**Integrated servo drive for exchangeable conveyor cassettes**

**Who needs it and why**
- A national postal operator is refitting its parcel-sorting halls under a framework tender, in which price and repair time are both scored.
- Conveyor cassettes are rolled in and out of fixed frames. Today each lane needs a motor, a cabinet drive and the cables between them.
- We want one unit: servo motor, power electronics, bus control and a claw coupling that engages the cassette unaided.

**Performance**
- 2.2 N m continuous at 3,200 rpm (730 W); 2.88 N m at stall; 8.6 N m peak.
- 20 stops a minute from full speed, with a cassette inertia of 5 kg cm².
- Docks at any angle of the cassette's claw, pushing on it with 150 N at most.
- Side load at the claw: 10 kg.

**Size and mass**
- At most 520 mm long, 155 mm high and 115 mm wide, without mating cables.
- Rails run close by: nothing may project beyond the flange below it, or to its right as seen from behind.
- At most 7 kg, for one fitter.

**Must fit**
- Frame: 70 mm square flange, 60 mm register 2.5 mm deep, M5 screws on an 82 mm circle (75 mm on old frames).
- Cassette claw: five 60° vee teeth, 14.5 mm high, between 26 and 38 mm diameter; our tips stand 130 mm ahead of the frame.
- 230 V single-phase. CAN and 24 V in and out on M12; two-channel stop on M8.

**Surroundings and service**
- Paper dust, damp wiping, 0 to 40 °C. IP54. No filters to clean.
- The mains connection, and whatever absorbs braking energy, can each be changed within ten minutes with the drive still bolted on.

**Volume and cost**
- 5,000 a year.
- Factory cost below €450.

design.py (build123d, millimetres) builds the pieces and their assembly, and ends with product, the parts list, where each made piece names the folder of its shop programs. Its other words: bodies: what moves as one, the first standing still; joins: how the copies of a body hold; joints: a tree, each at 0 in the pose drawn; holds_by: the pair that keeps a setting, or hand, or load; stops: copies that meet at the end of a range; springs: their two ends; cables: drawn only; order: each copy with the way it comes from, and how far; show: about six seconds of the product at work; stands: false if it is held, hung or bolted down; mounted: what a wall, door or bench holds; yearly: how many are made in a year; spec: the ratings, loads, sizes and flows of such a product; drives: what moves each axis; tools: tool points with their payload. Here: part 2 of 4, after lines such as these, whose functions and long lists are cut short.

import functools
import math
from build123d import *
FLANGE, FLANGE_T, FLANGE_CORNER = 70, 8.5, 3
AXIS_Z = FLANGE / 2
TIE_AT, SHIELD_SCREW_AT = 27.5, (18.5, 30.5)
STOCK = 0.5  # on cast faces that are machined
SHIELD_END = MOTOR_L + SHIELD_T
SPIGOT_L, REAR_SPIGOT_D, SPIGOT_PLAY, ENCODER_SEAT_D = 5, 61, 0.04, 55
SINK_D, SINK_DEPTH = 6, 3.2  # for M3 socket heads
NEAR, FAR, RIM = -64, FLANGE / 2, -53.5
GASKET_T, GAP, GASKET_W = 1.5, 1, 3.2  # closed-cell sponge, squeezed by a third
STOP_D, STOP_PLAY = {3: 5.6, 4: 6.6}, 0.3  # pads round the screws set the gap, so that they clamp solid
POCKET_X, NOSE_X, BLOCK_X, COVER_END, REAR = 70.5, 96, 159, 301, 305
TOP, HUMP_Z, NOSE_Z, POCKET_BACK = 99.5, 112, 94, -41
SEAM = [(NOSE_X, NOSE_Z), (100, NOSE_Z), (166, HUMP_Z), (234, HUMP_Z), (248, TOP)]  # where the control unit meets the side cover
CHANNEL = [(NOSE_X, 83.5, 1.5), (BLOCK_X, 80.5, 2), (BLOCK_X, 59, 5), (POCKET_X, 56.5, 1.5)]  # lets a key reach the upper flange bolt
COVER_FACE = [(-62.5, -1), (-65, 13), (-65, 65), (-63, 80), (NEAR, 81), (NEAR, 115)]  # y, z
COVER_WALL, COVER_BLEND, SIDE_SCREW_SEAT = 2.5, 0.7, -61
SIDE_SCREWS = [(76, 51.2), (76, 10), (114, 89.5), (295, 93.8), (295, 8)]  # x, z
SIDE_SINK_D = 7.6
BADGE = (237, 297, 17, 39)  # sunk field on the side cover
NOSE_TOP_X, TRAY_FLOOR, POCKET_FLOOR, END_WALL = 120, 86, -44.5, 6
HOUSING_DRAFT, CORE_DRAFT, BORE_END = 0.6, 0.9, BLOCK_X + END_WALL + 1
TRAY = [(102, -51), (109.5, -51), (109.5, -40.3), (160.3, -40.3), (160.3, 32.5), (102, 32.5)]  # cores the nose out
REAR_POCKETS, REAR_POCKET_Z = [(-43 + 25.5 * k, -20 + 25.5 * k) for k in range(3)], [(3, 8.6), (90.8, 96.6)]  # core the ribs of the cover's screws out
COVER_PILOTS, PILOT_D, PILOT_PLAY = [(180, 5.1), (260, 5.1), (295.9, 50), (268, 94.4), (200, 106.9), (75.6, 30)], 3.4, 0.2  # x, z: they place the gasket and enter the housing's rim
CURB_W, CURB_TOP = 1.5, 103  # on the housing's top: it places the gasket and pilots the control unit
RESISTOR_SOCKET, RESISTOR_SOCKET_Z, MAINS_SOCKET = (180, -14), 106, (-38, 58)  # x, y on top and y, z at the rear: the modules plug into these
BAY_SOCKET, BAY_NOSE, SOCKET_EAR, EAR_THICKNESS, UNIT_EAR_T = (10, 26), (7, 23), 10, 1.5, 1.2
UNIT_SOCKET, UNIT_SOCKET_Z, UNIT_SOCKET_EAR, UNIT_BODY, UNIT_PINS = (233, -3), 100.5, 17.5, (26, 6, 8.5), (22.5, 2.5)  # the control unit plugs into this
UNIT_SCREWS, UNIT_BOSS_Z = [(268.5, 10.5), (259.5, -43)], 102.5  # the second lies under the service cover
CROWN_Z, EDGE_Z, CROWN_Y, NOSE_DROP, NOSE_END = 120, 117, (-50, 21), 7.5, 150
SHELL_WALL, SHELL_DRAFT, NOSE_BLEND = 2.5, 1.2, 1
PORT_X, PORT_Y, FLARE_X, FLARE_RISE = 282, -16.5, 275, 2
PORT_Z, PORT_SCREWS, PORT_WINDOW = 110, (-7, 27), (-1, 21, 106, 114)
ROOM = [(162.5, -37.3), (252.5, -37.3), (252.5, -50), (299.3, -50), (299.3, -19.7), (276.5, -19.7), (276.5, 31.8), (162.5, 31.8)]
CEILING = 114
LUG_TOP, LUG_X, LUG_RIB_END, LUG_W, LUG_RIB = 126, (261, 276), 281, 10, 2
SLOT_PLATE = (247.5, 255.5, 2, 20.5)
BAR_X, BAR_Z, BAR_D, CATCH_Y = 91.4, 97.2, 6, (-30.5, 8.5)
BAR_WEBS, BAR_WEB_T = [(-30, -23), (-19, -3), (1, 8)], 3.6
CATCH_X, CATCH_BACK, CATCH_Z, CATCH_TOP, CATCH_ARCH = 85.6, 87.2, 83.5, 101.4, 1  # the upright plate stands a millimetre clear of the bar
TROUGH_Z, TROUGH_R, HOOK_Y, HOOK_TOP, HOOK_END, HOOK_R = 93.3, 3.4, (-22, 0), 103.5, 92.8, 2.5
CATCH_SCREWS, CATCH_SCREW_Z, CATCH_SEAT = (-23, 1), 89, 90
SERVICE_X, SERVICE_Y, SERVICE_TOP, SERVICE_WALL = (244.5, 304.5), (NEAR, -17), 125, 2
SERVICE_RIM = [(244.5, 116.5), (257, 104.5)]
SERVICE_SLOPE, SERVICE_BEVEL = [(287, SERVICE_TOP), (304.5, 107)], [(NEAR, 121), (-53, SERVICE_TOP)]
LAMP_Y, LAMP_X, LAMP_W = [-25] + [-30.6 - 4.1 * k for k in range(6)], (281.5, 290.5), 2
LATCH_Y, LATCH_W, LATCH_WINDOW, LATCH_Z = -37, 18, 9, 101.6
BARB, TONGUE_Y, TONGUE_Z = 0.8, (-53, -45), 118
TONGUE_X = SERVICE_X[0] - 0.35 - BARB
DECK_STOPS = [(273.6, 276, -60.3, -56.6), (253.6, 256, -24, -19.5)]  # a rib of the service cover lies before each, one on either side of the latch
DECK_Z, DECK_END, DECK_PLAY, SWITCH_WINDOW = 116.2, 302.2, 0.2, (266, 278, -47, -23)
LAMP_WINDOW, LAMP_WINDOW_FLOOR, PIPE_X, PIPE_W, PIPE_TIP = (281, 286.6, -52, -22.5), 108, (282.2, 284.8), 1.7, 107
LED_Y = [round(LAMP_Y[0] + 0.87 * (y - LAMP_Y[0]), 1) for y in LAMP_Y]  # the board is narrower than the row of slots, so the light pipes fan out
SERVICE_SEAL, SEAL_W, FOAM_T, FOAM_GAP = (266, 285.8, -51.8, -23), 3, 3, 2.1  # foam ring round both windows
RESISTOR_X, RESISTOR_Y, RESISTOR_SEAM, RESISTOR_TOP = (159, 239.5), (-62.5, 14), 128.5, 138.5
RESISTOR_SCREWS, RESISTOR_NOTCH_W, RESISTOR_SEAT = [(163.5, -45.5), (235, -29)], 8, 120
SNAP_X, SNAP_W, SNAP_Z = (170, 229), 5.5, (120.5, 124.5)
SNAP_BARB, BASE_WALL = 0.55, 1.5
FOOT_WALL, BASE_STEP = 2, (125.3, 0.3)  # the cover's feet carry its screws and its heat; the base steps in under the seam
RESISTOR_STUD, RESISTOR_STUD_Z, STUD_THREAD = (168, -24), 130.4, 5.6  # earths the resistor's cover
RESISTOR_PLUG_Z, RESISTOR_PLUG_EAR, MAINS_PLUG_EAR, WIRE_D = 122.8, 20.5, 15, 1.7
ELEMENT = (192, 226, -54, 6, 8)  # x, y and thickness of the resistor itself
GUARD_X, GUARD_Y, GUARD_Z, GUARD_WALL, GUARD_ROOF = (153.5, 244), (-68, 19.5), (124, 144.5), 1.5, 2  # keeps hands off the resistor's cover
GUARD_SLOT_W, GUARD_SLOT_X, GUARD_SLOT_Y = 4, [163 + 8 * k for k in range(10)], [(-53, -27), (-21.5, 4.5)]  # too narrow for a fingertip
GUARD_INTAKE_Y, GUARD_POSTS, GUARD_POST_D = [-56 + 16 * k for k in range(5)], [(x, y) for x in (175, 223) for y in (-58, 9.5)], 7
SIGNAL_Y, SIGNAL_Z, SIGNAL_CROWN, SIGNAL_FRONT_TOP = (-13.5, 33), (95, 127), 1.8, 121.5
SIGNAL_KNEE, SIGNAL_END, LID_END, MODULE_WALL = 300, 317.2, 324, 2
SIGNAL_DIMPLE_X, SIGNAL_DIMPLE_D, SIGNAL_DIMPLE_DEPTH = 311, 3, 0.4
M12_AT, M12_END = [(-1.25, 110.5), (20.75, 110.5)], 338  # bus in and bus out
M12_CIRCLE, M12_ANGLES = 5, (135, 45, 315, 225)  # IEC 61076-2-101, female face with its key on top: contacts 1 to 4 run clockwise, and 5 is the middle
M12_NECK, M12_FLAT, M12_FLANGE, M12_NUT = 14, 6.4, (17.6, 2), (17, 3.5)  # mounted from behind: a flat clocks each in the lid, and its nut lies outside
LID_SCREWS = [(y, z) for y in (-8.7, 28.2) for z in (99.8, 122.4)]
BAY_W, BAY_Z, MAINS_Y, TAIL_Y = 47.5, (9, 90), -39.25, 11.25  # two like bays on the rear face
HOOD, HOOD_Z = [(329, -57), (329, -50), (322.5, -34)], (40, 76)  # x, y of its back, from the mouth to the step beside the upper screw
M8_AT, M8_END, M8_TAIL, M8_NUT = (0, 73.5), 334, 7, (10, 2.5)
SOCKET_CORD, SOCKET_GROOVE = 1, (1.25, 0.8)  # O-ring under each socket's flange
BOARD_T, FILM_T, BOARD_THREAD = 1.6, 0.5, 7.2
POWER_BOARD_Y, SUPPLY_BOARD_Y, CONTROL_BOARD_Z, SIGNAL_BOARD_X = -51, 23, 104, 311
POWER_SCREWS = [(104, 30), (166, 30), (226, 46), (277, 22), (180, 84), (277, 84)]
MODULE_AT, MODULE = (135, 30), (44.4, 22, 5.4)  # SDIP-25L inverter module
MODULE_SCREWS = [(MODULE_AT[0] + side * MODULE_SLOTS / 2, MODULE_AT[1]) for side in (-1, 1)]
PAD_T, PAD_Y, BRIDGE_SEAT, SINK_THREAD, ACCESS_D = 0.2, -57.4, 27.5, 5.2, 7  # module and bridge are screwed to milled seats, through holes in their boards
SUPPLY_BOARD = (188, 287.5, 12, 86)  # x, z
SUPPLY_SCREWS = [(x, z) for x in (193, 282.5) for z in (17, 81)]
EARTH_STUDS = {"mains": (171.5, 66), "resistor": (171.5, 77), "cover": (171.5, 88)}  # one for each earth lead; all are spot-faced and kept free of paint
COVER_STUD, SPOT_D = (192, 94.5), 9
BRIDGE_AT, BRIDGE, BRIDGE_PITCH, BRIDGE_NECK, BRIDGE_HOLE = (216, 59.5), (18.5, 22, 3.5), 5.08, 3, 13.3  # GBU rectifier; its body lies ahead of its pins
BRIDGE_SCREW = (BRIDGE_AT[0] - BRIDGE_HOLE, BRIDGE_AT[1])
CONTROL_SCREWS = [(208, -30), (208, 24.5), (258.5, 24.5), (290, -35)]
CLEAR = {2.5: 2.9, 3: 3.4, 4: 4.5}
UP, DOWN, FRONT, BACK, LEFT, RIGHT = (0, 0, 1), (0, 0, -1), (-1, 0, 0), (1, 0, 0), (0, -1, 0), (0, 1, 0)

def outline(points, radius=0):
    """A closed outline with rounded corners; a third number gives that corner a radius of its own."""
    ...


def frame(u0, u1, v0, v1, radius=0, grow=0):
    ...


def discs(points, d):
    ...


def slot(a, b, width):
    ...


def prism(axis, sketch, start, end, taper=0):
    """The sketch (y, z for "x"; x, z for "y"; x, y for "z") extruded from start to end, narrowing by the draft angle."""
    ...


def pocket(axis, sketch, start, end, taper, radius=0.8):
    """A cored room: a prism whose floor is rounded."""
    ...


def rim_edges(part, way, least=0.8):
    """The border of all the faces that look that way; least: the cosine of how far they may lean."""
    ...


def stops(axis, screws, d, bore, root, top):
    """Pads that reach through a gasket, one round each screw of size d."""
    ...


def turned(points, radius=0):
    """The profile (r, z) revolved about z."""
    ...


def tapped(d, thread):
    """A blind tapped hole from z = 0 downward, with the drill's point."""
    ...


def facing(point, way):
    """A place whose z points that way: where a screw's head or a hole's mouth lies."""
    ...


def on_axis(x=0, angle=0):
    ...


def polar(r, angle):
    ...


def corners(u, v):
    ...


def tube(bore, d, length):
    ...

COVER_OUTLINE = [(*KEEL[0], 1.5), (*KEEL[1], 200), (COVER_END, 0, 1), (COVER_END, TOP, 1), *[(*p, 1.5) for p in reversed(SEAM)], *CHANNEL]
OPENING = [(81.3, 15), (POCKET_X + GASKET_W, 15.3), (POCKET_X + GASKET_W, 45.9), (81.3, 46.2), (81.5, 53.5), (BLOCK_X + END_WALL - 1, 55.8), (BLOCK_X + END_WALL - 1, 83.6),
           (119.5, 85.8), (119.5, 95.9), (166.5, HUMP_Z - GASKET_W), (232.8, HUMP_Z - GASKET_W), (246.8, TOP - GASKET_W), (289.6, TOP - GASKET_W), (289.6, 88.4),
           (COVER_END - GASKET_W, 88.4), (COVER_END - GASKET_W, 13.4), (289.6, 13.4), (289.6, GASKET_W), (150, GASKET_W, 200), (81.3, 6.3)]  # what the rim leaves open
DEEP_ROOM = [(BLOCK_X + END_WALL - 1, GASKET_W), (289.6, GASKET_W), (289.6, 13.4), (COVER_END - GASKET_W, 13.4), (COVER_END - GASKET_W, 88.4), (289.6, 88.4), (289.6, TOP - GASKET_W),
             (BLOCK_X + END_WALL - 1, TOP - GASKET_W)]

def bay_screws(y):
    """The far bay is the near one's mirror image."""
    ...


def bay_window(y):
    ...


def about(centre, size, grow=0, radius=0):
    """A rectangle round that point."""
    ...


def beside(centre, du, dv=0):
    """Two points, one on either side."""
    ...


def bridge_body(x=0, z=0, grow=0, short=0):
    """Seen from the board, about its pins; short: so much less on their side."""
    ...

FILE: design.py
RESISTOR_SOCKET_SCREWS, MAINS_SOCKET_SCREWS, UNIT_SOCKET_SCREWS = beside(RESISTOR_SOCKET, SOCKET_EAR), beside(MAINS_SOCKET, SOCKET_EAR), beside(UNIT_SOCKET, UNIT_SOCKET_EAR)
FAR_BOSSES = [*SUPPLY_SCREWS, *EARTH_STUDS.values()]


def cover_skin(inset=0):
    """All that lies behind the side cover's creased face."""
    return prism("x", outline([*[(y + inset, z) for y, z in COVER_FACE], (RIM + 5, 115), (RIM + 5, -1)]), POCKET_X - 5, REAR + 5)


@functools.cache
def housing_room():
    with BuildPart() as part:
        add(prism("y", outline(OPENING, 2), RIM, POCKET_FLOOR, CORE_DRAFT))
        add(prism("y", outline(DEEP_ROOM, 2), RIM, FAR - 3, CORE_DRAFT))
        add(prism("y", discs(SIDE_SCREWS, 3.1), RIM, RIM + 7, 3))  # cored leads of the cover's threads
    return part.part


@functools.cache
def housing_casting():
    rise, r = (FAR - RIM) * math.tan(math.radians(HOUSING_DRAFT)), REAR_SPIGOT_D / 2
    with BuildPart() as slab:
        add(prism("y", outline(COVER_OUTLINE), RIM, POCKET_BACK + 1, HOUSING_DRAFT))
        add(prism("z", outline([(POCKET_X - 1, POCKET_BACK - 1), (BLOCK_X, POCKET_BACK + 0.5), (BLOCK_X, 0), (POCKET_X - 1, 0)]), -1, 70), mode=Mode.SUBTRACT)
        add(prism("x", outline([(POCKET_BACK + 0.4, NOSE_Z - 2), (POCKET_BACK - 0.8, HUMP_Z + 3), (0, HUMP_Z + 3), (0, NOSE_Z - 2)]), NOSE_X, REAR), mode=Mode.SUBTRACT)
    with BuildPart() as lip:  # shields the side cover's rear edge; its back is part of the bay gasket's flat seat
        add(prism("y", frame(COVER_END + 0.3, REAR + 1, 0, TOP), RIM, NEAR - 2, 1.5))
        add(cover_skin(), mode=Mode.INTERSECT)
        split(bisect_by=Plane.YZ.offset(REAR), keep=Keep.BOTTOM)
    with BuildPart() as curb:
        add(prism("z", outline(grown(ROOM, -PILOT_PLAY), 2), TOP, CURB_TOP, 3))
        add(prism("z", outline(grown(ROOM, -CURB_W), 1.2), CURB_TOP, TOP, 3), mode=Mode.SUBTRACT)
    with BuildPart() as part:
        add(prism("x", outline([(RIM, 0), (FAR, rise, 2), (FAR, TOP), (RIM, TOP)]), BLOCK_X, REAR))
        add(prism("y", outline([CHANNEL[0], CHANNEL[1][:2], (BLOCK_X, TOP), (NOSE_TOP_X, TOP), SEAM[1], (*SEAM[0], 1.5)]), RIM, FAR))
        add(slab.part)
        add(lip.part)
        add(prism("x", frame(-FLANGE / 2, FLANGE / 2 - 0.5, 1.5, FLANGE, 3), BLOCK_X, SHIELD_END - STOCK, 5))
        add(housing_room(), mode=Mode.SUBTRACT)
        add(pocket("z", outline(TRAY, 2), TOP + 0.2, TRAY_FLOOR, 2.5), mode=Mode.SUBTRACT)
        for y0, y1 in REAR_POCKETS:
            for z0, z1 in REAR_POCKET_Z:
                add(pocket("x", frame(y0, y1, z0, z1, 1.6), REAR, REAR - 12, 3), mode=Mode.SUBTRACT)
        add(prism("y", discs(FAR_BOSSES, 8), FAR - 3, SUPPLY_BOARD_Y - STOCK, 3))
        add(prism("y", bridge_body(*BRIDGE_AT, 0.5, 2.5), FAR - 3, BRIDGE_SEAT - STOCK, 5))
        add(curb.part)
        for screws, top in ((UNIT_SCREWS, UNIT_BOSS_Z), (RESISTOR_SOCKET_SCREWS, RESISTOR_SOCKET_Z), (UNIT_SOCKET_SCREWS, UNIT_SOCKET_Z)):
            add(prism("z", discs(screws, 7.5), TOP, top, 3))
        for centre, size in ((RESISTOR_SOCKET, BAY_SOCKET), (UNIT_SOCKET, UNIT_BODY)):
            add(prism("z", about(centre, size, 0.7, 1), TOP, TOP - END_WALL, 3), mode=Mode.SUBTRACT)
        for window in (about(MAINS_SOCKET, BAY_SOCKET, 0.8, 1), frame(*bay_window(TAIL_Y), 3)):
            add(prism("x", window, REAR, REAR - 9.5, 3), mode=Mode.SUBTRACT)
        with Locations(on_axis()):  # the spigot's bore is cored, with its lead-in
            add(turned([(0, SHIELD_END - 1), (r + 1.5, SHIELD_END - 1), (r - STOCK + 0.1, SHIELD_END + 0.9), (r - STOCK - 0.25, BORE_END), (0, BORE_END)]), mode=Mode.SUBTRACT)
    return part.part


HOUSING_TAPS = {  # thread, its length, where it starts and the way its mouth looks
    "side cover": (4, 7.6, [(x, RIM, z) for x, z in SIDE_SCREWS], LEFT),
    "supply board and earths": (3, BOARD_THREAD, [(x, SUPPLY_BOARD_Y, z) for x, z in FAR_BOSSES], LEFT),
    "bridge": (3, SINK_THREAD, [(BRIDGE_SCREW[0], BRIDGE_SEAT, BRIDGE_SCREW[1])], LEFT),
    "resistor's socket": (3, 7.3, [(x, y, RESISTOR_SOCKET_Z) for x, y in RESISTOR_SOCKET_SCREWS], UP),
    "control unit's socket": (3, 6.5, [(x, y, UNIT_SOCKET_Z) for x, y in UNIT_SOCKET_SCREWS], UP),
    "mains socket": (3, 9, [(REAR, y, z) for y, z in MAINS_SOCKET_SCREWS], BACK),
    "motor": (4, 8.5, [(SHIELD_END, y, AXIS_Z + z) for y, z in corners(TIE_AT, TIE_AT)], FRONT),
    "catch": (3, 7.5, [(NOSE_X, y, CATCH_SCREW_Z) for y in CATCH_SCREWS], FRONT),
    "control unit": (3, 8.5, [(x, y, UNIT_BOSS_Z) for x, y in UNIT_SCREWS], UP),
    "bays": (4, 10, [(REAR, y, z) for bay in (MAINS_Y, TAIL_Y) for y, z in bay_screws(bay)], BACK),
}


def make_housing():
    with BuildPart() as part:
        add(housing_casting())
        add(prism("x", frame(-FLANGE / 2, FLANGE / 2, 0, FLANGE, grow=1), SHIELD_END, SHIELD_END - 1), mode=Mode.SUBTRACT)
        add(prism("x", discs([(0, AXIS_Z)], REAR_SPIGOT_D), SHIELD_END, BORE_END), mode=Mode.SUBTRACT)
        add(prism("y", discs(FAR_BOSSES, SPOT_D), SUPPLY_BOARD_Y, SUPPLY_BOARD_Y - 1), mode=Mode.SUBTRACT)
        add(prism("y", bridge_body(*BRIDGE_AT, 1), BRIDGE_SEAT, BRIDGE_SEAT - 1), mode=Mode.SUBTRACT)
        for d, thread, points, way in HOUSING_TAPS.values():
            with Locations(*[facing(p, way) for p in points]):
                add(tapped(d, thread), mode=Mode.SUBTRACT)
    return part.part


def channel_end(grow=0):
    """The channel runs out in a half cone."""
    (_, top, _), (_, bottom, _) = CHANNEL[1:3]
    return prism("y", discs([(BLOCK_X - 4.5, (top + bottom) / 2)], top - bottom + 0.6 + 2 * grow), NEAR - 1.5, RIM - GAP, 32)


@functools.cache
def cover_room():
    with BuildPart() as part:
        add(prism("y", outline(OPENING, 2), RIM - GAP, NEAR - 2, 3))
        add(cover_skin(COVER_WALL), mode=Mode.INTERSECT)
        add(channel_end(COVER_WALL + 0.5), mode=Mode.SUBTRACT)
    return part.part


def module_pad(grow=0):
    """Narrower than the module, so that it keeps away from the leads."""
    return about(MODULE_AT, (MODULE[0] + 3, MODULE[1] - 1), grow, 3)


@functools.cache
def cover_casting():
    with BuildPart() as part:
        add(prism("y", outline(COVER_OUTLINE), RIM - GAP, NEAR - 2, 1.5))
        add(cover_skin(), mode=Mode.INTERSECT)
        fillet(rim_edges(part, LEFT), COVER_BLEND)
        add(cover_room(), mode=Mode.SUBTRACT)
        add(prism("y", discs([*POWER_SCREWS, COVER_STUD], 8), NEAR + 1.2, POWER_BOARD_Y + STOCK, 3))
        add(prism("y", module_pad(0.5), NEAR + 1.2, PAD_Y + STOCK, 5))
        add(prism("y", discs(COVER_PILOTS, PILOT_D + 3), NEAR + 1.2, RIM - GAP, 3))
        add(prism("y", discs(COVER_PILOTS, PILOT_D), RIM - GAP, RIM + 3, 3))
        add(channel_end(), mode=Mode.SUBTRACT)
        add(prism("y", frame(*BADGE, 3), NEAR - 1, NEAR - 0.5, 10), mode=Mode.SUBTRACT)
        add(prism("y", discs(SIDE_SCREWS, SIDE_SINK_D + 0.4), NEAR - 2, SIDE_SCREW_SEAT, 3), mode=Mode.SUBTRACT)
        add(prism("y", discs(SIDE_SCREWS, CLEAR[4] + 0.5), SIDE_SCREW_SEAT, RIM - GAP, 2), mode=Mode.SUBTRACT)
        add(stops("y", SIDE_SCREWS, 4, CLEAR[4] + 0.1, RIM - GAP, RIM))
    return part.part


def make_side_cover():
    with BuildPart() as part:
        add(cover_casting())
        add(prism("y", module_pad(1), PAD_Y, PAD_Y + 1), mode=Mode.SUBTRACT)
        add(prism("y", discs([*POWER_SCREWS, COVER_STUD], SPOT_D), POWER_BOARD_Y, POWER_BOARD_Y + 1), mode=Mode.SUBTRACT)
        with Locations(*[facing((x, PAD_Y, z), RIGHT) for x, z in MODULE_SCREWS]):
            add(tapped(3, SINK_THREAD), mode=Mode.SUBTRACT)
        with Locations(*[facing((x, POWER_BOARD_Y, z), RIGHT) for x, z in [*POWER_SCREWS, COVER_STUD]]):
            add(tapped(3, BOARD_THREAD), mode=Mode.SUBTRACT)
    return part.part


def flat(outer, *holes, thickness=GASKET_T):
    """A die-cut gasket or film."""
    with BuildPart() as part:
        with BuildSketch():
            add(outer)
            for hole in holes:
                add(hole, mode=Mode.SUBTRACT)
        extrude(amount=thickness)
    return part.part


def make_side_gasket():
    return flat(outline(COVER_OUTLINE), outline(OPENING, 2), discs(SIDE_SCREWS, STOP_D[4] + STOP_PLAY))


POWER_FILM = [(88, 14), (285, 14), (285, 63), (170, 63), (170, 48), (88, 48)]
SUPPLY_FILM = (SUPPLY_BOARD[0] + 10, SUPPLY_BOARD[1] - 10, SUPPLY_BOARD[2] - 4, SUPPLY_BOARD[3] + 4)


def make_power_film():
    """Lines the side cover behind the power board."""
    return flat(outline(POWER_FILM, 2), frame(POWER_SCREWS[0][0], POWER_SCREWS[1][0], MODULE_AT[1] - 8, MODULE_AT[1] + 8, 4, 5), discs(POWER_SCREWS[2:4], 9), thickness=FILM_T)


def make_supply_film():
    return flat(frame(*SUPPLY_FILM, 3), bridge_body(*BRIDGE_AT, 1, 2.5), thickness=FILM_T)


# ================================================================ control unit
def crown(drop=0):
    """All below the control unit's crowned top, which falls toward the nose."""
    slope = (CROWN_Z - EDGE_Z) / (FAR - CROWN_Y[1])
    section = outline([(NEAR - 2, 80), (FAR + 2, 80), (FAR + 2, EDGE_Z - 2 * slope - drop), (CROWN_Y[1], CROWN_Z - drop, 10), (CROWN_Y[0], CROWN_Z - drop, 10), (NEAR - 2, EDGE_Z - 2 * slope - drop)])
    run = NOSE_END - NOSE_X
    with BuildPart() as part:
        extrude(section.moved(Plane.YZ.offset(NOSE_END).location), REAR - NOSE_END + 2)
        extrude(section.moved(Plane.YZ.offset(NOSE_END).location), 1.1 * math.hypot(run, NOSE_DROP), dir=(-run, 0, -NOSE_DROP))
        if not drop:
            extrude(section.moved(Plane.YZ.offset(FLARE_X).location), 1.2 * math.hypot(PORT_X - FLARE_X, FLARE_RISE), dir=(PORT_X - FLARE_X, 0, FLARE_RISE))
    return part.part


@functools.cache
def shell_underside():
    """What lies under the shell's rim: the housing's top and its hump, and the gap over them."""
    start, floor = (NOSE_X - 15, NOSE_Z + GAP), 80
    with BuildPart() as hump:
        add(prism("y", outline([start, *[(x, z + GAP) for x, z in SEAM[1:]], (SEAM[-1][0], floor), (start[0], floor)]), NEAR - 40, 0))
        add(prism("x", outline([(NEAR - 40, floor), (POCKET_BACK + 1.6, floor), (POCKET_BACK - 0.2, HUMP_Z + 3), (NEAR - 40, HUMP_Z + 3)]), 0, REAR), mode=Mode.INTERSECT)
    with BuildPart() as part:
        add(prism("y", outline([start, (SEAM[1][0], NOSE_Z + GAP), (NOSE_TOP_X, TOP + GAP), (REAR + 40, TOP + GAP), (REAR + 40, floor), (start[0], floor)]), NEAR - 40, FAR + 40))
        add(hump.part)
    return part.part


def slope_line(z, inset=0):
    """x of the service cover's rear slope at that height, or of a face that lies so far within it."""
    (x0, z0), (x1, z1) = SERVICE_SLOPE
    return x0 + (x1 - x0) * (z0 - z) / (z0 - z1) - inset * math.hypot(x1 - x0, z0 - z1) / (z0 - z1)


def behind_slope(inset):
    return prism("y", outline([(slope_line(130, inset), 130), (slope_line(104.2, inset), 104.2), (REAR + 20, 104.2), (REAR + 20, 130)]), NEAR - 5, PORT_Y)


@functools.cache
def shell_room():
    inner = SHELL_WALL
    with BuildPart() as nose:
        add(prism("z", frame(NOSE_X + inner, BLOCK_X, NEAR + inner, FAR - inner, 2), NOSE_Z, CROWN_Z, 2))
        add(crown(inner), mode=Mode.INTERSECT)
        add(prism("z", frame(RESISTOR_X[0] - 3, REAR, NEAR, FAR), CEILING, CROWN_Z, -3), mode=Mode.SUBTRACT)
    with BuildPart() as part:
        add(prism("z", outline(ROOM, 2), TOP, CEILING, 3))
        add(prism("z", frame(RESISTOR_X[1] + 4, ROOM[6][0] - 1, PORT_Y + 3, CROWN_Y[1], 2), CEILING, CROWN_Z - inner, 3))
        add(prism("z", frame(238.5, 250, NEAR + 5, POCKET_BACK - 2, 2), TOP, CEILING - 0.3, 2))
        add(prism("z", frame(253, 296, NEAR + 5, ROOM[2][1] - 3.2, 1.5), TOP, CEILING - 0.3, 2))
        add(behind_slope(SERVICE_WALL + 0.3 + inner), mode=Mode.SUBTRACT)
        add(nose.part)
    return part.part


def service_seat():
    """What the service cover takes out of the shell's corner: all but a deck that stands inside the cover."""
    x0, fit = SERVICE_X[0] - 0.3, SERVICE_WALL + 0.3
    with BuildPart() as deck:
        add(prism("z", frame(x0 - 5, DECK_END, NEAR + SERVICE_WALL + DECK_PLAY, 0, 1.5), LATCH_Z, DECK_Z, 1.5))
        add(behind_slope(fit), mode=Mode.SUBTRACT)
    with BuildPart() as part:
        add(prism("y", outline([(x0 - 0.4, 130), (x0, DECK_Z), (SERVICE_RIM[1][0] - 0.1, SERVICE_RIM[1][1] - 0.3), (REAR + 5, SERVICE_RIM[1][1] - 0.3), (REAR + 5, 130)]), NEAR - 5, 0))
        add(prism("x", outline([(NEAR - 5, 100), (PORT_Y, 100), (PORT_Y + 0.7, 130), (NEAR - 5, 130)]), 0, REAR + 5), mode=Mode.INTERSECT)
        add(prism("z", frame(DECK_END - 2, REAR + 5, LATCH_Y - LATCH_W / 2 - 1, LATCH_Y + LATCH_W / 2 + 1), SERVICE_RIM[1][1], TOP, 3))
        add(deck.part, mode=Mode.SUBTRACT)
        add(prism("z", frame(DECK_END - 5, DECK_END + 0.05, LATCH_Y - LATCH_W, LATCH_Y + LATCH_W), TOP - 1, LATCH_Z, 1), mode=Mode.SUBTRACT)
    return part.part


def tongue_window():
    """Cored from below, it leaves the ledge that the service cover's tongue goes under."""
    return prism("z", frame(SERVICE_X[0] - 2.2, SERVICE_X[0] + 1.8, TONGUE_Y[0] - 1, TONGUE_Y[1] + 1, 1), CEILING - 0.5, TONGUE_Z + 0.04, 3)


def resistor_window(grow=0):
    """Round the socket that stands up from the housing."""
    return about(RESISTOR_SOCKET, BAY_SOCKET, 1 + grow, 1.5 + grow)


UNIT_SCREW_SEATS = [LUG_TOP - 4.5, DECK_Z - 4.7]


@functools.cache
def shell_casting():
    plan = [(NOSE_X, NEAR), (REAR, NEAR), (REAR, PORT_Y), (PORT_X + 0.9, PORT_Y), (PORT_X + 0.9, FAR), (NOSE_X, FAR)]
    lug_x, lug_y = UNIT_SCREWS[0]
    with BuildPart() as part:
        add(prism("z", outline(plan, 1.5), NOSE_Z, LUG_TOP, SHELL_DRAFT))
        add(crown(), mode=Mode.INTERSECT)
        fillet([edge for edge in rim_edges(part, UP) if edge.center().X < NOSE_END], NOSE_BLEND)
        add(prism("z", frame(RESISTOR_X[0] - 0.6, RESISTOR_X[1] + 0.6, NEAR - 10, RESISTOR_Y[1] + 0.6, 4.5), CROWN_Z + 1, EDGE_Z, 3), mode=Mode.SUBTRACT)
        add(service_seat(), mode=Mode.SUBTRACT)
        add(prism("z", frame(*SLOT_PLATE, 1.5), CROWN_Z + 0.5, CROWN_Z - 0.4, 10), mode=Mode.SUBTRACT)
        add(shell_room(), mode=Mode.SUBTRACT)
        add(shell_underside(), mode=Mode.SUBTRACT)
        for stop in DECK_STOPS:
            add(prism("z", frame(*stop, 0.6), DECK_Z, DECK_Z + 2.2, 2))
        add(prism("z", discs([(lug_x, lug_y)], LUG_W - 0.8), CROWN_Z - 1, LUG_TOP, 1.5))
        for y, x0, x1 in ((lug_y - (LUG_W - LUG_RIB) / 2, *LUG_X), (lug_y + (LUG_W - LUG_RIB) / 2, *LUG_X), (lug_y, lug_x, LUG_RIB_END)):
            add(prism("z", frame(x0, x1, y - LUG_RIB / 2 - 0.1, y + LUG_RIB / 2 + 0.1), CROWN_Z - 1, LUG_TOP, 1.5))
        add(prism("z", discs(UNIT_SCREWS[:1], 8.4), CROWN_Z - 1, UNIT_BOSS_Z, 2))
        add(prism("z", discs(UNIT_SCREWS[1:], 8.4), CEILING + 1, UNIT_BOSS_Z, 2))
        add(prism("z", discs(CONTROL_SCREWS, 7.4), CEILING + 0.5, CONTROL_BOARD_Z + BOARD_T, 2))
        add(prism("z", discs(RESISTOR_SCREWS[1:], 7.4), CEILING + 0.5, CEILING - 5.6, 2))
        add(prism("y", discs([(BAR_X, BAR_Z)], BAR_D), *CATCH_Y))
        for y0, y1 in BAR_WEBS:
            add([prism("z", frame(BAR_X, NOSE_X + 1, y0, y1), BAR_Z, BAR_Z + side * BAR_WEB_T / 2, 3) for side in (-1, 1)])
        add(prism("z", resistor_window(), EDGE_Z, CEILING, 3), mode=Mode.SUBTRACT)
        add(tongue_window(), mode=Mode.SUBTRACT)
        for window, floor in ((SWITCH_WINDOW, CEILING), (LAMP_WINDOW, LAMP_WINDOW_FLOOR)):
            add(prism("z", frame(*window, 1.5), DECK_Z, floor, 3), mode=Mode.SUBTRACT)
    return part.part


SHELL_TAPS = {
    "control board": (3, BOARD_THREAD, [(x, y, CONTROL_BOARD_Z + BOARD_T) for x, y in CONTROL_SCREWS], DOWN),
    "resistor": (3, 5.8, [(x, y, EDGE_Z) for x, y in RESISTOR_SCREWS], UP),
    "port": (3, 7.5, [(PORT_X, y, PORT_Z) for y in PORT_SCREWS], BACK),
}
LATCH_DEPTH, PORT_EDGE = 1, PORT_Y + 2
LATCH_SLOT = (LATCH_Y - LATCH_WINDOW / 2 - 1.5, LATCH_Y + LATCH_WINDOW / 2 + 1.5, LATCH_Z - 0.4, LATCH_Z + 2.04)


def make_control_shell():
    with BuildPart() as part:
        add(shell_casting())
        add(prism("x", frame(PORT_EDGE, FAR + 1, TOP, LUG_TOP), PORT_X, PORT_X + 2), mode=Mode.SUBTRACT)
        add(prism("x", frame(*PORT_WINDOW, 3.2), PORT_X, ROOM[6][0] - 1), mode=Mode.SUBTRACT)
        add(prism("x", frame(*LATCH_SLOT, 1.2), DECK_END - LATCH_DEPTH, DECK_END + 1), mode=Mode.SUBTRACT)
        for (x, y), seat in zip(UNIT_SCREWS, UNIT_SCREW_SEATS):
            add(prism("z", discs([(x, y)], CLEAR[3]), TOP, LUG_TOP), mode=Mode.SUBTRACT)
            add(prism("z", discs([(x, y)], SINK_D), seat, LUG_TOP), mode=Mode.SUBTRACT)
        for d, thread, points, way in SHELL_TAPS.values():
            with Locations(*[facing(p, way) for p in points]):
                add(tapped(d, thread), mode=Mode.SUBTRACT)
    return part.part


def grown(points, by):
    """A right-angled outline, counter-clockwise, moved outward."""
    sign = lambda v: (v > 0) - (v < 0)
    return [(x + by * (sign(y - a[1]) + sign(b[1] - y)), y - by * (sign(x - a[0]) + sign(b[0] - x))) for a, (x, y), b in zip([points[-1], *points], points, [*points[1:], points[0]])]


def make_control_gasket():
    return flat(outline(grown(ROOM, GASKET_W), 2), outline(ROOM, 2))


def catch_holes():
    screws = [(y, CATCH_SCREW_Z) for y in CATCH_SCREWS]
    return [prism("x", discs(screws, 6.2), CATCH_X, CATCH_SEAT, 1), prism("x", discs(screws, CLEAR[3] + 0.2), CATCH_SEAT, NOSE_X, 1)]


def catch_face():
    """Its top is arched."""
    y0, y1 = CATCH_Y
    with BuildSketch() as sketch:
        with BuildLine():
            Polyline((y0, CATCH_TOP), (y0, CATCH_Z), (y1, CATCH_Z), (y1, CATCH_TOP))
            ThreePointArc((y1, CATCH_TOP), ((y0 + y1) / 2, CATCH_TOP + CATCH_ARCH), (y0, CATCH_TOP))
        make_face()
        fillet(sketch.vertices().filter_by_position(Axis.Y, CATCH_TOP - 1, CATCH_TOP + 1), 1.2)
        fillet(sketch.vertices().group_by(Axis.Y)[0], 1.5)
    return sketch.sketch

def make_front_catch():
    """A thin plate on a foot; the bar at the control unit's nose lies free in the trough behind it, and the hook holds it down."""
    (y0, y1), (near, far), under, lean = CATCH_Y, CATCH_SCREWS, BAR_Z + BAR_D / 2 - 0.1, math.tan(math.radians(1))
    root, reach, foot = CATCH_X + 0.3, HOOK_END - CATCH_BACK, NOSE_X + 1 - CATCH_BACK
    with BuildPart() as hook:
        add([prism("x", frame(*HOOK_Y, TROUGH_Z, HOOK_TOP + 1), CATCH_BACK, end, 1) for end in (CATCH_X, HOOK_END)])
        add(prism("y", outline([(root, under - 3), (CATCH_BACK, under - 3), (CATCH_BACK, under, HOOK_R), (HOOK_END, under + reach * lean, 0.6), (HOOK_END, HOOK_TOP - reach * lean, 0.8),
                                (root, HOOK_TOP + (CATCH_BACK - root) * lean, CATCH_BACK - root)]), y0, y1), mode=Mode.INTERSECT)
    with BuildPart() as part:
        add(prism("x", catch_face(), CATCH_BACK, CATCH_X, 1))
        fillet(part.faces().sort_by(Axis.X)[0].edges(), 1)
        add(prism("x", catch_face(), CATCH_BACK, NOSE_X, 1))
        add(prism("y", outline([(CATCH_BACK, HOOK_TOP), (CATCH_BACK, TROUGH_Z, TROUGH_R), (NOSE_X + 1, TROUGH_Z - foot * lean), (NOSE_X + 1, HOOK_TOP)]), y0 - 1, y1 + 1), mode=Mode.SUBTRACT)
        add(hook.part)
        for u0, u1 in ((y0 + 1.5, near - 4), (near + 4, far - 4), (far + 4, y1 - 1.5)):
            add(pocket("x", frame(u0, u1, CATCH_Z + 2, TROUGH_Z - 1.9, 0.8), NOSE_X, CATCH_X + 2, 1, 0.5), mode=Mode.SUBTRACT)
        add(catch_holes(), mode=Mode.SUBTRACT)
    return part.part


def service_body(inset=0):
    (x0, x1), (y0, y1), ((by0, bz0), (by1, bz1)) = SERVICE_X, SERVICE_Y, SERVICE_BEVEL
    with BuildPart() as part:
        add(prism("z", frame(x0, x1, y0, y1, 1.2 if inset else 2, -inset), LATCH_Z, SERVICE_TOP - inset, 1))
        add(behind_slope(inset), mode=Mode.SUBTRACT)
        add(prism("x", outline([(by0, bz0 - inset), (by1, bz1 - inset), (by1, 130), (by0, 130)]), x0 - 5, x1), mode=Mode.SUBTRACT)
        if inset:
            fillet(rim_edges(part, UP, 0.6), 0.9)
    return part.part


@functools.cache
def service_hollow():
    """The cover's room, and what lies under its stepped rim; the latch tab hangs lower."""
    (x0, z0), (x1, z1) = SERVICE_RIM
    fit = SERVICE_WALL
    with BuildPart() as part:
        add(prism("y", outline([(x0 - 20, z0), (x0, z0), (x1, z1), (REAR + 20, z1), (REAR + 20, 90), (x0 - 20, 90)]), NEAR - 20, 10))
        add(prism("z", frame(SERVICE_X[1] - fit - 1, REAR + 1, LATCH_Y - LATCH_W / 2, LATCH_Y + LATCH_W / 2), z1, LATCH_Z, 5), mode=Mode.SUBTRACT)
        add(service_body(fit))
        add(prism("z", frame(x0 - 1, x0 + fit + 2, NEAR + fit + 0.05, SERVICE_Y[1]), LATCH_Z, z0, 1))
        add(prism("y", outline([(x0, z0), (slope_line(z0, fit), z0), (SERVICE_X[1] - fit - 0.1, SERVICE_SLOPE[1][1] - 0.7), (SERVICE_X[1] - fit, 90), (x0, 90)]), SERVICE_Y[1] - 5, 10))
        for (x, _, y0, y1), wall in zip(DECK_STOPS, (NEAR, SERVICE_Y[1] - 1)):
            add(prism("z", frame(x - 1.5, x, min(wall, y0 - 0.5), max(wall, y1 + 0.5)), SERVICE_TOP, DECK_Z + 0.4, 1), mode=Mode.SUBTRACT)
    return part.part


def lamp_slots(play=0):
    with BuildSketch() as sketch:
        for y in LAMP_Y:
            add(slot((LAMP_X[0] + 1, y), (LAMP_X[1] - 1, y), LAMP_W + 0.8 * (y == LAMP_Y[0]) - play))
    return sketch.sketch


def latch_window():
    """Lets a screwdriver lift the latch, and the mould form its barb."""
    wall_x, half = SERVICE_X[1] - SERVICE_WALL, LATCH_WINDOW / 2 - 0.35
    return prism("z", frame(wall_x - 3.5, wall_x - 0.03, LATCH_Y - half, LATCH_Y + half), LATCH_Z + 2, CEILING, -3)


def make_service_cover():
    wall_x, (front, rim) = SERVICE_X[1] - SERVICE_WALL, SERVICE_RIM[0]
    with BuildPart() as part:
        add(service_body())
        add(service_hollow(), mode=Mode.SUBTRACT)
        add(prism("y", outline([(wall_x + 0.5, LATCH_Z), (wall_x, LATCH_Z), (DECK_END - BARB, LATCH_Z + 1.5), (DECK_END - BARB, LATCH_Z + 2), (wall_x + 0.5, LATCH_Z + 2)]),
                  LATCH_Y - LATCH_WINDOW / 2 + 0.5, LATCH_Y + LATCH_WINDOW / 2 - 0.5))
        add(latch_window(), mode=Mode.SUBTRACT)
        add(prism("y", outline([(front + 1, rim), (front + 0.3, rim), (TONGUE_X, TONGUE_Z - 0.6), (TONGUE_X, TONGUE_Z), (front + 1, TONGUE_Z)]), *TONGUE_Y))
        add(prism("z", lamp_slots(), SERVICE_TOP, CROWN_Z - 2, 1), mode=Mode.SUBTRACT)
        for side in (-1, 1):
            y = LATCH_Y + side * (LATCH_W / 2 + 0.4)
            add(prism("z", frame(slope_line(113), REAR + 1, y - 0.6, y + 0.6), CEILING, SERVICE_RIM[1][1], 0.6), mode=Mode.SUBTRACT)
    return part.part


GUIDE_Z = DECK_Z + FOAM_GAP


def before_pipes():
    """All that lies ahead of the pipes' drafted front faces."""
    x, lean = PIPE_X[0] + 0.05, math.tan(math.radians(1))
    return prism("y", outline([(x - 60, GUIDE_Z - 40), (x + 40 * lean, GUIDE_Z - 40), (x - lean, GUIDE_Z + 1), (x - 60, GUIDE_Z + 1)]), NEAR - 20, 10)


def make_light_guide():
    """A pipe of its own leads from each lamp to the fin that fills its slot; the thin plate that carries them presses the foam ring on the deck."""
    half, (x0, x1), plate_top = PIPE_W / 2, PIPE_X, GUIDE_Z + 1.3
    with BuildPart() as pipes:
        for lamp, fin in zip(LED_Y, LAMP_Y):
            add(prism("x", outline([(lamp - half, PIPE_TIP), (lamp + half, PIPE_TIP), (fin + half, GUIDE_Z + 0.3), (fin - half, GUIDE_Z + 0.3)]), x0, x1, 1))
        add(before_pipes(), mode=Mode.SUBTRACT)
    with BuildPart() as part:
        add(prism("z", lamp_slots(0.3), GUIDE_Z, SERVICE_TOP, 0.6))
        add(behind_slope(0), mode=Mode.SUBTRACT)
        add(prism("z", frame(*SERVICE_SEAL, 2, SEAL_W + 0.2), GUIDE_Z, plate_top, 1))
        add(pipes.part)
        for x in (SERVICE_SEAL[0] - 2, LAMP_X[0] - 3):  # the ribs that are welded to the cover
            add(prism("z", frame(x, x + 1.4, *SERVICE_SEAL[2:]), GUIDE_Z, SERVICE_TOP - SERVICE_WALL, 1))
            fillet(part.edges().filter_by_position(Axis.X, x, x + 1.4).filter_by_position(Axis.Z, plate_top - 0.1, plate_top + 0.1), 0.6)
    return part.part


def make_service_gasket():
    return flat(frame(*SERVICE_SEAL, 2, SEAL_W), frame(*SERVICE_SEAL, 0.6), thickness=FOAM_T)


# ================================================================ modules
def resistor_outline(inset=0, notch=RESISTOR_NOTCH_W):
    """With a notch at each end for the screws."""
    (x0, x1), (y0, y1), (front, rear) = RESISTOR_X, RESISTOR_Y, RESISTOR_SCREWS
    half = notch / 2 + inset
    x0, x1, y0, y1, r, lip = x0 + inset, x1 - inset, y0 + inset, y1 - inset, 4 - inset, 0.8
    return outline([(x0, y0, r), (x1, y0, r), (x1, rear[1] - half, lip), (rear[0] - half, rear[1] - half, half - 0.4), (rear[0] - half, rear[1] + half, half - 0.4), (x1, rear[1] + half, lip),
                    (x1, y1, r), (x0, y1, r), (x0, front[1] + half, lip), (front[0] + half, front[1] + half, half - 0.4), (front[0] + half, front[1] - half, half - 0.4), (x0, front[1] - half, lip)])


def resistor_cover_room():
    return prism("z", resistor_outline(2.2), RESISTOR_SEAM, RESISTOR_TOP - 2.5, 2)


def snap_walls():
    """y of the two long walls' inner faces, and the way out."""
    return (RESISTOR_Y[0] + BASE_WALL + 0.2, -1), (RESISTOR_Y[1] - BASE_WALL - 0.2, 1)


def foot_outline(half, end):
    """Round each of the resistor's screws; it ends so far within the module's outline."""
    with BuildSketch() as sketch:
        for (x, y), edge, way in zip(RESISTOR_SCREWS, RESISTOR_X, (1, -1)):
            x0, x1 = edge + way * end, x + way * half
            add(outline([(x0, y - half), (x1, y - half, half - 0.4), (x1, y + half, half - 0.4), (x0, y + half)][::way]))
    return sketch.sketch


def foot_openings():
    """The notches run on down to the screws' seats."""
    return [prism("z", foot_outline(RESISTOR_NOTCH_W / 2, -3), RESISTOR_SEAM, RESISTOR_SEAT, 3), prism("z", discs(RESISTOR_SCREWS, CLEAR[3] + 0.3), RESISTOR_SEAT, EDGE_Z, 3)]


RESISTOR_PLUG_SCREWS = beside(RESISTOR_SOCKET, 0, RESISTOR_PLUG_EAR)


@functools.cache
def resistor_casting():
    """The base's thin walls spring over four stiff tabs, whose barbs then stand in its windows."""
    tip = SNAP_Z[0] + 0.5
    tab = [(0, RESISTOR_TOP - 2), (0, SNAP_Z[1]), (SNAP_BARB, SNAP_Z[1]), (SNAP_BARB, SNAP_Z[1] - 1), (-0.1, tip), (-2.2, tip), (-2.7, RESISTOR_TOP - 2)]
    with BuildPart() as tabs:
        for y, out in snap_walls():
            add(prism("x", outline([(y + out * u, z) for u, z in tab]), *RESISTOR_X))
        add([prism("z", frame(x - SNAP_W / 2, x + SNAP_W / 2, NEAR, FAR), RESISTOR_TOP, SNAP_Z[0], 1.2) for x in SNAP_X], mode=Mode.INTERSECT)
    with BuildPart() as part:
        add(prism("z", resistor_outline(), RESISTOR_SEAM, RESISTOR_TOP, 1))
        chamfer(part.faces().sort_by(Axis.Z)[-1].edges(), 0.4)
        add(resistor_cover_room(), mode=Mode.SUBTRACT)
        add(tabs.part)
        add(prism("z", foot_outline(RESISTOR_NOTCH_W / 2 + FOOT_WALL, 0.9), RESISTOR_SEAM, EDGE_Z, 1.2))
        add(foot_openings(), mode=Mode.SUBTRACT)
        add(prism("z", discs([RESISTOR_STUD], 7.5), RESISTOR_TOP - 2, RESISTOR_STUD_Z - STOCK, 3))
        add(prism("z", discs(RESISTOR_PLUG_SCREWS, 7.5), RESISTOR_TOP - 2, RESISTOR_PLUG_Z, 3))
    return part.part


def make_resistor_cover():
    with BuildPart() as part:
        add(resistor_casting())
        add(prism("z", discs([RESISTOR_STUD], SPOT_D), RESISTOR_STUD_Z, RESISTOR_STUD_Z - 1), mode=Mode.SUBTRACT)
        with Locations(facing((*RESISTOR_STUD, RESISTOR_STUD_Z), DOWN)):
            add(tapped(3, STUD_THREAD), mode=Mode.SUBTRACT)
        with Locations(*[facing((*p, RESISTOR_PLUG_Z), DOWN) for p in RESISTOR_PLUG_SCREWS]):
            add(tapped(3, BOARD_THREAD), mode=Mode.SUBTRACT)
    return part.part


def make_resistor_guard():
    """It stands on the hot cover by four bonded posts; air enters at its rim and leaves through its roof. Its rear rim is higher, so that the service cover can swing up."""
    (x0, x1), (y0, y1), (rim, top), half = GUARD_X, GUARD_Y, GUARD_Z, GUARD_SLOT_W / 2
    roof = top - GUARD_ROOF
    with BuildPart() as part:
        add(prism("z", frame(x0, x1, y0, y1, 5), rim, top, 1))
        chamfer(part.faces().sort_by(Axis.Z)[-1].edges(), 0.5)
        add(prism("z", frame(x0, x1, y0, y1, 3.5, -GUARD_WALL), rim, roof, 1), mode=Mode.SUBTRACT)
        add([prism("z", frame(x - half, x + half, *row, 1), top, roof - 1, 1) for x in GUARD_SLOT_X for row in GUARD_SLOT_Y], mode=Mode.SUBTRACT)
        add(prism("z", discs(RESISTOR_SCREWS, RESISTOR_NOTCH_W), top, roof - 1, 1), mode=Mode.SUBTRACT)
        add([prism("z", frame(x - half, x + half, y0 - 1, y1 + 1), rim - 1, RESISTOR_TOP, 1) for x in GUARD_SLOT_X[::2]], mode=Mode.SUBTRACT)
        add([prism("z", frame(x0 - 1, x1 + 1, y - half, y + half), rim - 1, RESISTOR_TOP, 1) for y in GUARD_INTAKE_Y], mode=Mode.SUBTRACT)
        add(prism("z", frame(RESISTOR_X[1], x1 + 1, y0 - 1, y1 + 1), rim - 1, SERVICE_TOP + 1), mode=Mode.SUBTRACT)
        add(prism("z", discs(GUARD_POSTS, GUARD_POST_D), top - 1, RESISTOR_TOP, 1))
    return part.part


def base_outline(inset=0):
    """Its notches go round the cover's feet."""
    return resistor_outline(inset, RESISTOR_NOTCH_W + 2 * FOOT_WALL + 0.4)


def resistor_base_room():
    return pocket("z", base_outline(BASE_WALL), RESISTOR_SEAM, EDGE_Z + BASE_WALL, 0.6, BASE_WALL / 2 - 0.1)


def resistor_base_window():
    """It clears the plug's gasket, so that water which gets into the base runs off outside the seal."""
    return prism("z", resistor_window(GASKET_W + 0.8), EDGE_Z, EDGE_Z + BASE_WALL + 0.1, 2)


def snap_windows(y, out):
    return [prism("y", frame(x - SNAP_W / 2, x + SNAP_W / 2, SNAP_Z[0], SNAP_Z[1] + 0.05), y + out * 2.5, y - out * 0.5, 1) for x in SNAP_X]


def make_resistor_base():
    """A guard under the hot cover; it carries no load."""
    with BuildPart() as part:
        add(prism("z", base_outline(), EDGE_Z, BASE_STEP[0], 0.6))
        add(prism("z", base_outline(BASE_STEP[1]), BASE_STEP[0], RESISTOR_SEAM, 0.6))
        add([resistor_base_room(), resistor_base_window()], mode=Mode.SUBTRACT)
        for wall in snap_walls():
            add(snap_windows(*wall), mode=Mode.SUBTRACT)
    return part.part


def make_resistor_gasket():
    """The plug's flange presses it on the control shell, round the window."""
    return flat(resistor_window(GASKET_W), resistor_window(), thickness=FOAM_T)


def bay_nose(code, play=0):
    """One corner is cut off as a key; mains and resistor have it on opposite sides."""
    u, v = BAY_NOSE[0] / 2 + play, BAY_NOSE[1] / 2 + play
    return outline([(code * x, y) for x, y in ((-u, -v), (u, -v), (u, v - 2.5), (u - 2.5, v), (-u, v))][::code])


def make_bay_socket(code, rise, length):
    """Three shrouded contacts along y, of which the earth mates first. z = 0 is the face that it is screwed to, on which it floats; the mouth stands so far above."""
    ears = beside((0, 0), SOCKET_EAR)
    with BuildPart() as part:
        add(prism("z", about((0, 0), BAY_SOCKET, radius=1), rise - length, rise))
        add(prism("z", slot(*ears, 7), 0, EAR_THICKNESS))
        add(prism("z", discs(ears, CLEAR[3]), 0, EAR_THICKNESS), mode=Mode.SUBTRACT)
        add(prism("z", bay_nose(code, 0.15), rise, rise - 8.5), mode=Mode.SUBTRACT)
    return part.part


def make_bay_plug(code, ear, hole, reach, flange=None):
    """z = 0 is its back, where the wires are sealed in; flange: how far below that a face for a gasket lies."""
    ears = beside((0, 0), 0, ear)
    with BuildPart() as part:
        add(prism("z", bay_nose(code), 0, -reach))
        chamfer(part.faces().sort_by(Axis.Z)[0].edges(), 0.8)
        add(prism("z", slot(*ears, hole + 3), 0, -EAR_THICKNESS))
        add(prism("z", discs(ears, hole), 0, -EAR_THICKNESS), mode=Mode.SUBTRACT)
        if flange:
            add(prism("z", about((0, 0), BAY_SOCKET, 1.2 + GASKET_W, 4.5), -flange, -EAR_THICKNESS))
    return part.part


def make_unit_socket():
    """Two rows of twelve, with funnelled mouths; z = 0 is the face that it is screwed to, on which it floats."""
    ears = beside((0, 0), UNIT_SOCKET_EAR)
    with BuildPart() as part:
        add(prism("z", about((0, 0), UNIT_BODY, radius=0.5), -UNIT_BODY[2], 0))
        add(prism("z", slot(*ears, UNIT_BODY[1] + 1), 0, UNIT_EAR_T))
        add(prism("z", discs(ears, CLEAR[3]), 0, UNIT_EAR_T), mode=Mode.SUBTRACT)
        add(prism("z", about((0, 0), UNIT_PINS, 0.15), UNIT_EAR_T, -3), mode=Mode.SUBTRACT)
    return part.part


def make_unit_header():
    """z = 0 is the board; its 24 pins are drawn as one tongue"""
    with BuildPart() as part:
        add(prism("z", about((0, 0), UNIT_PINS), 0, 6))
        chamfer(part.faces().sort_by(Axis.Z)[-1].edges(), 0.6)
        add(prism("z", about((0, 0), UNIT_PINS, 0.75), 0, 2))
    return part.part


def make_resistor():
    with BuildPart() as part:
        add(prism("z", frame(*ELEMENT[:4], 2), RESISTOR_TOP - 2.5, RESISTOR_TOP - 2.5 - ELEMENT[4]))
    return part.part


def signal_section(inset=0):
    """Its top is crowned."""
    y0, y1, z0, z1 = SIGNAL_Y[0] + inset, SIGNAL_Y[1] - inset, SIGNAL_Z[0] + inset, SIGNAL_Z[1] - inset
    with BuildSketch() as sketch:
        with BuildLine():
            Polyline((y0, z1), (y0, z0), (y1, z0), (y1, z1))
            ThreePointArc((y1, z1), ((y0 + y1) / 2, z1 + SIGNAL_CROWN), (y0, z1))
        make_face()
        fillet(sketch.vertices(), 3.2 - inset)
    return sketch.sketch


def signal_body(inset=0):
    """It rises from the port to the knee, and steps down behind the housing's rear edge."""
    front, (z0, z1) = PORT_X + GAP + 1.5 * inset, SIGNAL_Z
    step, rise = REAR + 0.6 + inset, (z1 - SIGNAL_FRONT_TOP) / (SIGNAL_KNEE - PORT_X)
    side = [(front, TOP + 1.3 + inset), (step, TOP + 0.9 + inset), (step, z0 - 2), (SIGNAL_END, z0 - 2),
            (SIGNAL_END, SIGNAL_FRONT_TOP + rise * (SIGNAL_END - PORT_X) - inset), (front, SIGNAL_FRONT_TOP + rise * (front - PORT_X) - inset)]
    with BuildPart() as part:
        add(prism("x", signal_section(inset), SIGNAL_END, front, 0.7))
        add(prism("y", outline(side), NEAR, FAR + 5), mode=Mode.INTERSECT)
    return part.part


def lid_opening(inset=MODULE_WALL, boss=8.4, boss_r=0.8):
    """The shell's room less its four corner bosses."""
    (y0, y1), (z0, z1) = SIGNAL_Y, SIGNAL_Z
    ys, zs = (y0 + inset, y0 + boss, y1 - boss, y1 - inset), (z0 + inset, z0 + boss, z1 - boss, z1 - inset)
    return [(ys[i], zs[k], boss_r if {i, k} <= {1, 2} else 0.8) for i, k in ((1, 0), (2, 0), (2, 1), (3, 1), (3, 2), (2, 2), (2, 3), (1, 3), (1, 2), (0, 2), (0, 1), (1, 1))]


def signal_room():
    """It leaves a cored boss in each corner; the upper ones run on into the sloping roof."""
    middle_y, middle_z, half = sum(SIGNAL_Y) / 2, sum(SIGNAL_Z) / 2, 2.4
    with BuildPart() as part:
        add(signal_body(MODULE_WALL))
        for y, z in LID_SCREWS:
            u, v = math.copysign(half, y - middle_y), math.copysign(half, z - middle_z)
            add(prism("x", frame(*sorted((y - u, y + 4 * u)), *sorted((z - v, z + 4 * v)), half, 0.35), PORT_X, SIGNAL_END, 0.6), mode=Mode.SUBTRACT)
            add(prism("x", discs([(y, z)], 1.85), SIGNAL_END, SIGNAL_END - (18 if v > 0 else 9), 0.5))
    return part.part


def port_stops(play=0):
    """Long ones, so that the module can't rock on its two screws."""
    with BuildSketch() as sketch:
        for y in PORT_SCREWS:
            add(slot((y, PORT_Z - 2.2), (y, PORT_Z + 2.2), STOP_D[3] + play))
    return sketch.sketch


def signal_dimple():
    top = SIGNAL_Z[1] + SIGNAL_CROWN
    return prism("z", discs([(SIGNAL_DIMPLE_X, sum(SIGNAL_Y) / 2)], SIGNAL_DIMPLE_D), top, top - SIGNAL_DIMPLE_DEPTH, 20)


def make_signal_shell():
    with BuildPart() as part:
        add(signal_body())
        add(prism("x", port_stops(), PORT_X + GAP, PORT_X, 3))
        add([signal_room(), signal_dimple()], mode=Mode.SUBTRACT)
        add(prism("x", frame(*PORT_WINDOW, 3.2), PORT_X + GAP, PORT_X + GAP + 3, 2), mode=Mode.SUBTRACT)
        add(prism("x", discs([(y, PORT_Z) for y in PORT_SCREWS], CLEAR[3] + 0.1), PORT_X, PORT_X + GAP + 3, 1), mode=Mode.SUBTRACT)
    return part.part


def make_port_gasket():
    return flat(frame(SIGNAL_Y[0] + 1, SIGNAL_Y[1] - 0.8, PORT_Z - 8, PORT_Z + 8, 2), frame(*PORT_WINDOW, 3.2), port_stops(STOP_PLAY))


LID_X, LID_WALL, LID_SEAT = SIGNAL_END + GAP, 2.5, SIGNAL_END + GAP + 2.6


def lid_room():
    return prism("x", outline(lid_opening(boss_r=3.4)), LID_X, LID_END - LID_WALL, 2)


def lid_corners():
    """Each with the way out."""
    return [((y, z), u, v) for y, u in zip(SIGNAL_Y, (-1, 1)) for z, v in zip(SIGNAL_Z, (-1, 1))]


def keyed_holes(points, d, flat_at):
    """Each with a flat at the bottom, so far from its middle."""
    with BuildSketch() as sketch:
        for u, v in points:
            add(discs([(u, v)], d))
            add(frame(u - d / 2, u + d / 2, v - d, v - flat_at), mode=Mode.SUBTRACT)
    return sketch.sketch


def make_signal_lid():
    with BuildPart() as part:
        add(prism("x", signal_section(), LID_X, LID_END, 2))
        chamfer(part.faces().sort_by(Axis.X)[-1].edges(), 0.5)
        add(lid_room(), mode=Mode.SUBTRACT)
        add(prism("x", keyed_holes(M12_AT, M12_NECK + 0.3, M12_FLAT + 0.15), LID_END, LID_END - LID_WALL, 1), mode=Mode.SUBTRACT)
        add(prism("x", discs(LID_SCREWS, 5), LID_END, LID_SEAT, 2), mode=Mode.SUBTRACT)
        add(prism("x", discs(LID_SCREWS, 2.6), LID_SEAT, LID_X, 1), mode=Mode.SUBTRACT)
        for (y, z), u, v in lid_corners():  # these set the gasket's gap
            add(prism("x", slot((y - 1.2 * u, z - 2.6 * v), (y - 2.6 * u, z - 1.2 * v), 2), LID_X, SIGNAL_END, 3))
    return part.part


def make_lid_gasket():
    return flat(signal_section(), outline(lid_opening(3.1, 9.4)), discs(LID_SCREWS, 2.4), discs([p for p, *_ in lid_corners()], 8.2))


M12_PINS = [*[polar(M12_CIRCLE / 2, a) for a in M12_ANGLES], (0, 0)]


def round_socket(d, barrel, length, tail_d, tail_l, pins):
    """The body of a panel socket; z = 0 is the panel's outer face."""
    with BuildPart() as part:
        add(turned([(0, -tail_l), (tail_d / 2, -tail_l), (tail_d / 2, 0), (barrel / 2, 0), (barrel / 2, length - 0.5), (barrel / 2 - 0.5, length), (d / 2 - 0.5, length),
                    (d / 2 - 0.5, length - 6), (d / 2 - 1.8, length - 6), (d / 2 - 1.8, length), (0, length)]))
        with Locations((0, 0, length)):
            with Locations(*pins):
                Hole(d / 22, 5)
    return part.part


def make_m12_socket():
    """IEC 61076-2-101, M12 x 1; its tail stands on the connector board, and its flange and O-ring lie behind the lid."""
    with BuildPart() as part:
        add(round_socket(12, 13.4, M12_END - LID_END, 12, LID_END - SIGNAL_BOARD_X - BOARD_T, M12_PINS))
        add(prism("z", discs([(0, 0)], M12_NECK), -LID_WALL, M12_NUT[1] + 1))
        add(prism("z", frame(-M12_NECK, M12_NECK, -M12_NECK, -M12_FLAT), -LID_WALL, M12_END - LID_END), mode=Mode.SUBTRACT)
        add(prism("z", discs([(0, 0)], M12_FLANGE[0]), -LID_WALL, -LID_WALL - M12_FLANGE[1]))
        with Locations((0, 0, -LID_WALL - SOCKET_GROOVE[1])):
            add(tube(M12_NECK, M12_NECK + 2 * SOCKET_GROOVE[0], SOCKET_GROOVE[1]), mode=Mode.SUBTRACT)
    return part.part


def make_m8_socket():
    """IEC 61076-2-104, M8 x 1; its hexagon and O-ring lie outside."""
    with BuildPart() as part:
        with BuildSketch():
            RegularPolygon(11 / 2, 6, major_radius=False)
        extrude(amount=2)
        add(round_socket(7, 8, M8_END - LID_END, 8, M8_TAIL, [polar(1.4, a) for a in range(0, 360, 90)]))
        add(tube(8, 8 + 2 * SOCKET_GROOVE[0], SOCKET_GROOVE[1]), mode=Mode.SUBTRACT)
    return part.part


def make_lock_nut(d, flats, height):
    with BuildPart() as part:
        with BuildSketch():
            RegularPolygon(flats / 2, 6, major_radius=False)
            Circle(d / 2, mode=Mode.SUBTRACT)
        extrude(amount=height)
    return part.part


def bay_outline(y):
    return frame(y - BAY_W / 2, y + BAY_W / 2, *BAY_Z, 4)


def bay_opening(y, wall):
    """A bay module's room, less the bosses of its two screws."""
    (ya, za), (yb, zb) = bay_screws(y)
    y0, y1, z0, z1, half = y - BAY_W / 2 + wall, y + BAY_W / 2 - wall, BAY_Z[0] + wall, BAY_Z[1] - wall, wall + 3.2
    return [(y0, z0, 2), (yb - half, z0, 1), (yb - half, zb + half, 3), (yb + half, zb + half, 3), (yb + half, z0, 1), (y1, z0, 2),
            (y1, z1, 2), (ya + half, z1, 1), (ya + half, za - half, 3), (ya - half, za - half, 3), (ya - half, z1, 1), (y0, z1, 2)]


def make_bay_gasket():
    return flat(bay_outline(0), outline(bay_opening(0, GASKET_W)), discs(bay_screws(0), STOP_D[4] + STOP_PLAY))


def hood_slope(inset=0):
    """All that lies ahead of the hood's sloping back."""
    (x0, y0), (x1, y1) = HOOD[1:]
    dx, dy = x1 - x0, y1 - y0
    return prism("z", outline([(REAR, y0 - dy), (x0 - dx - inset, y0 - dy), (x1 + dx - inset, y1 + dy), (REAR, y1 + dy)]), *BAY_Z)
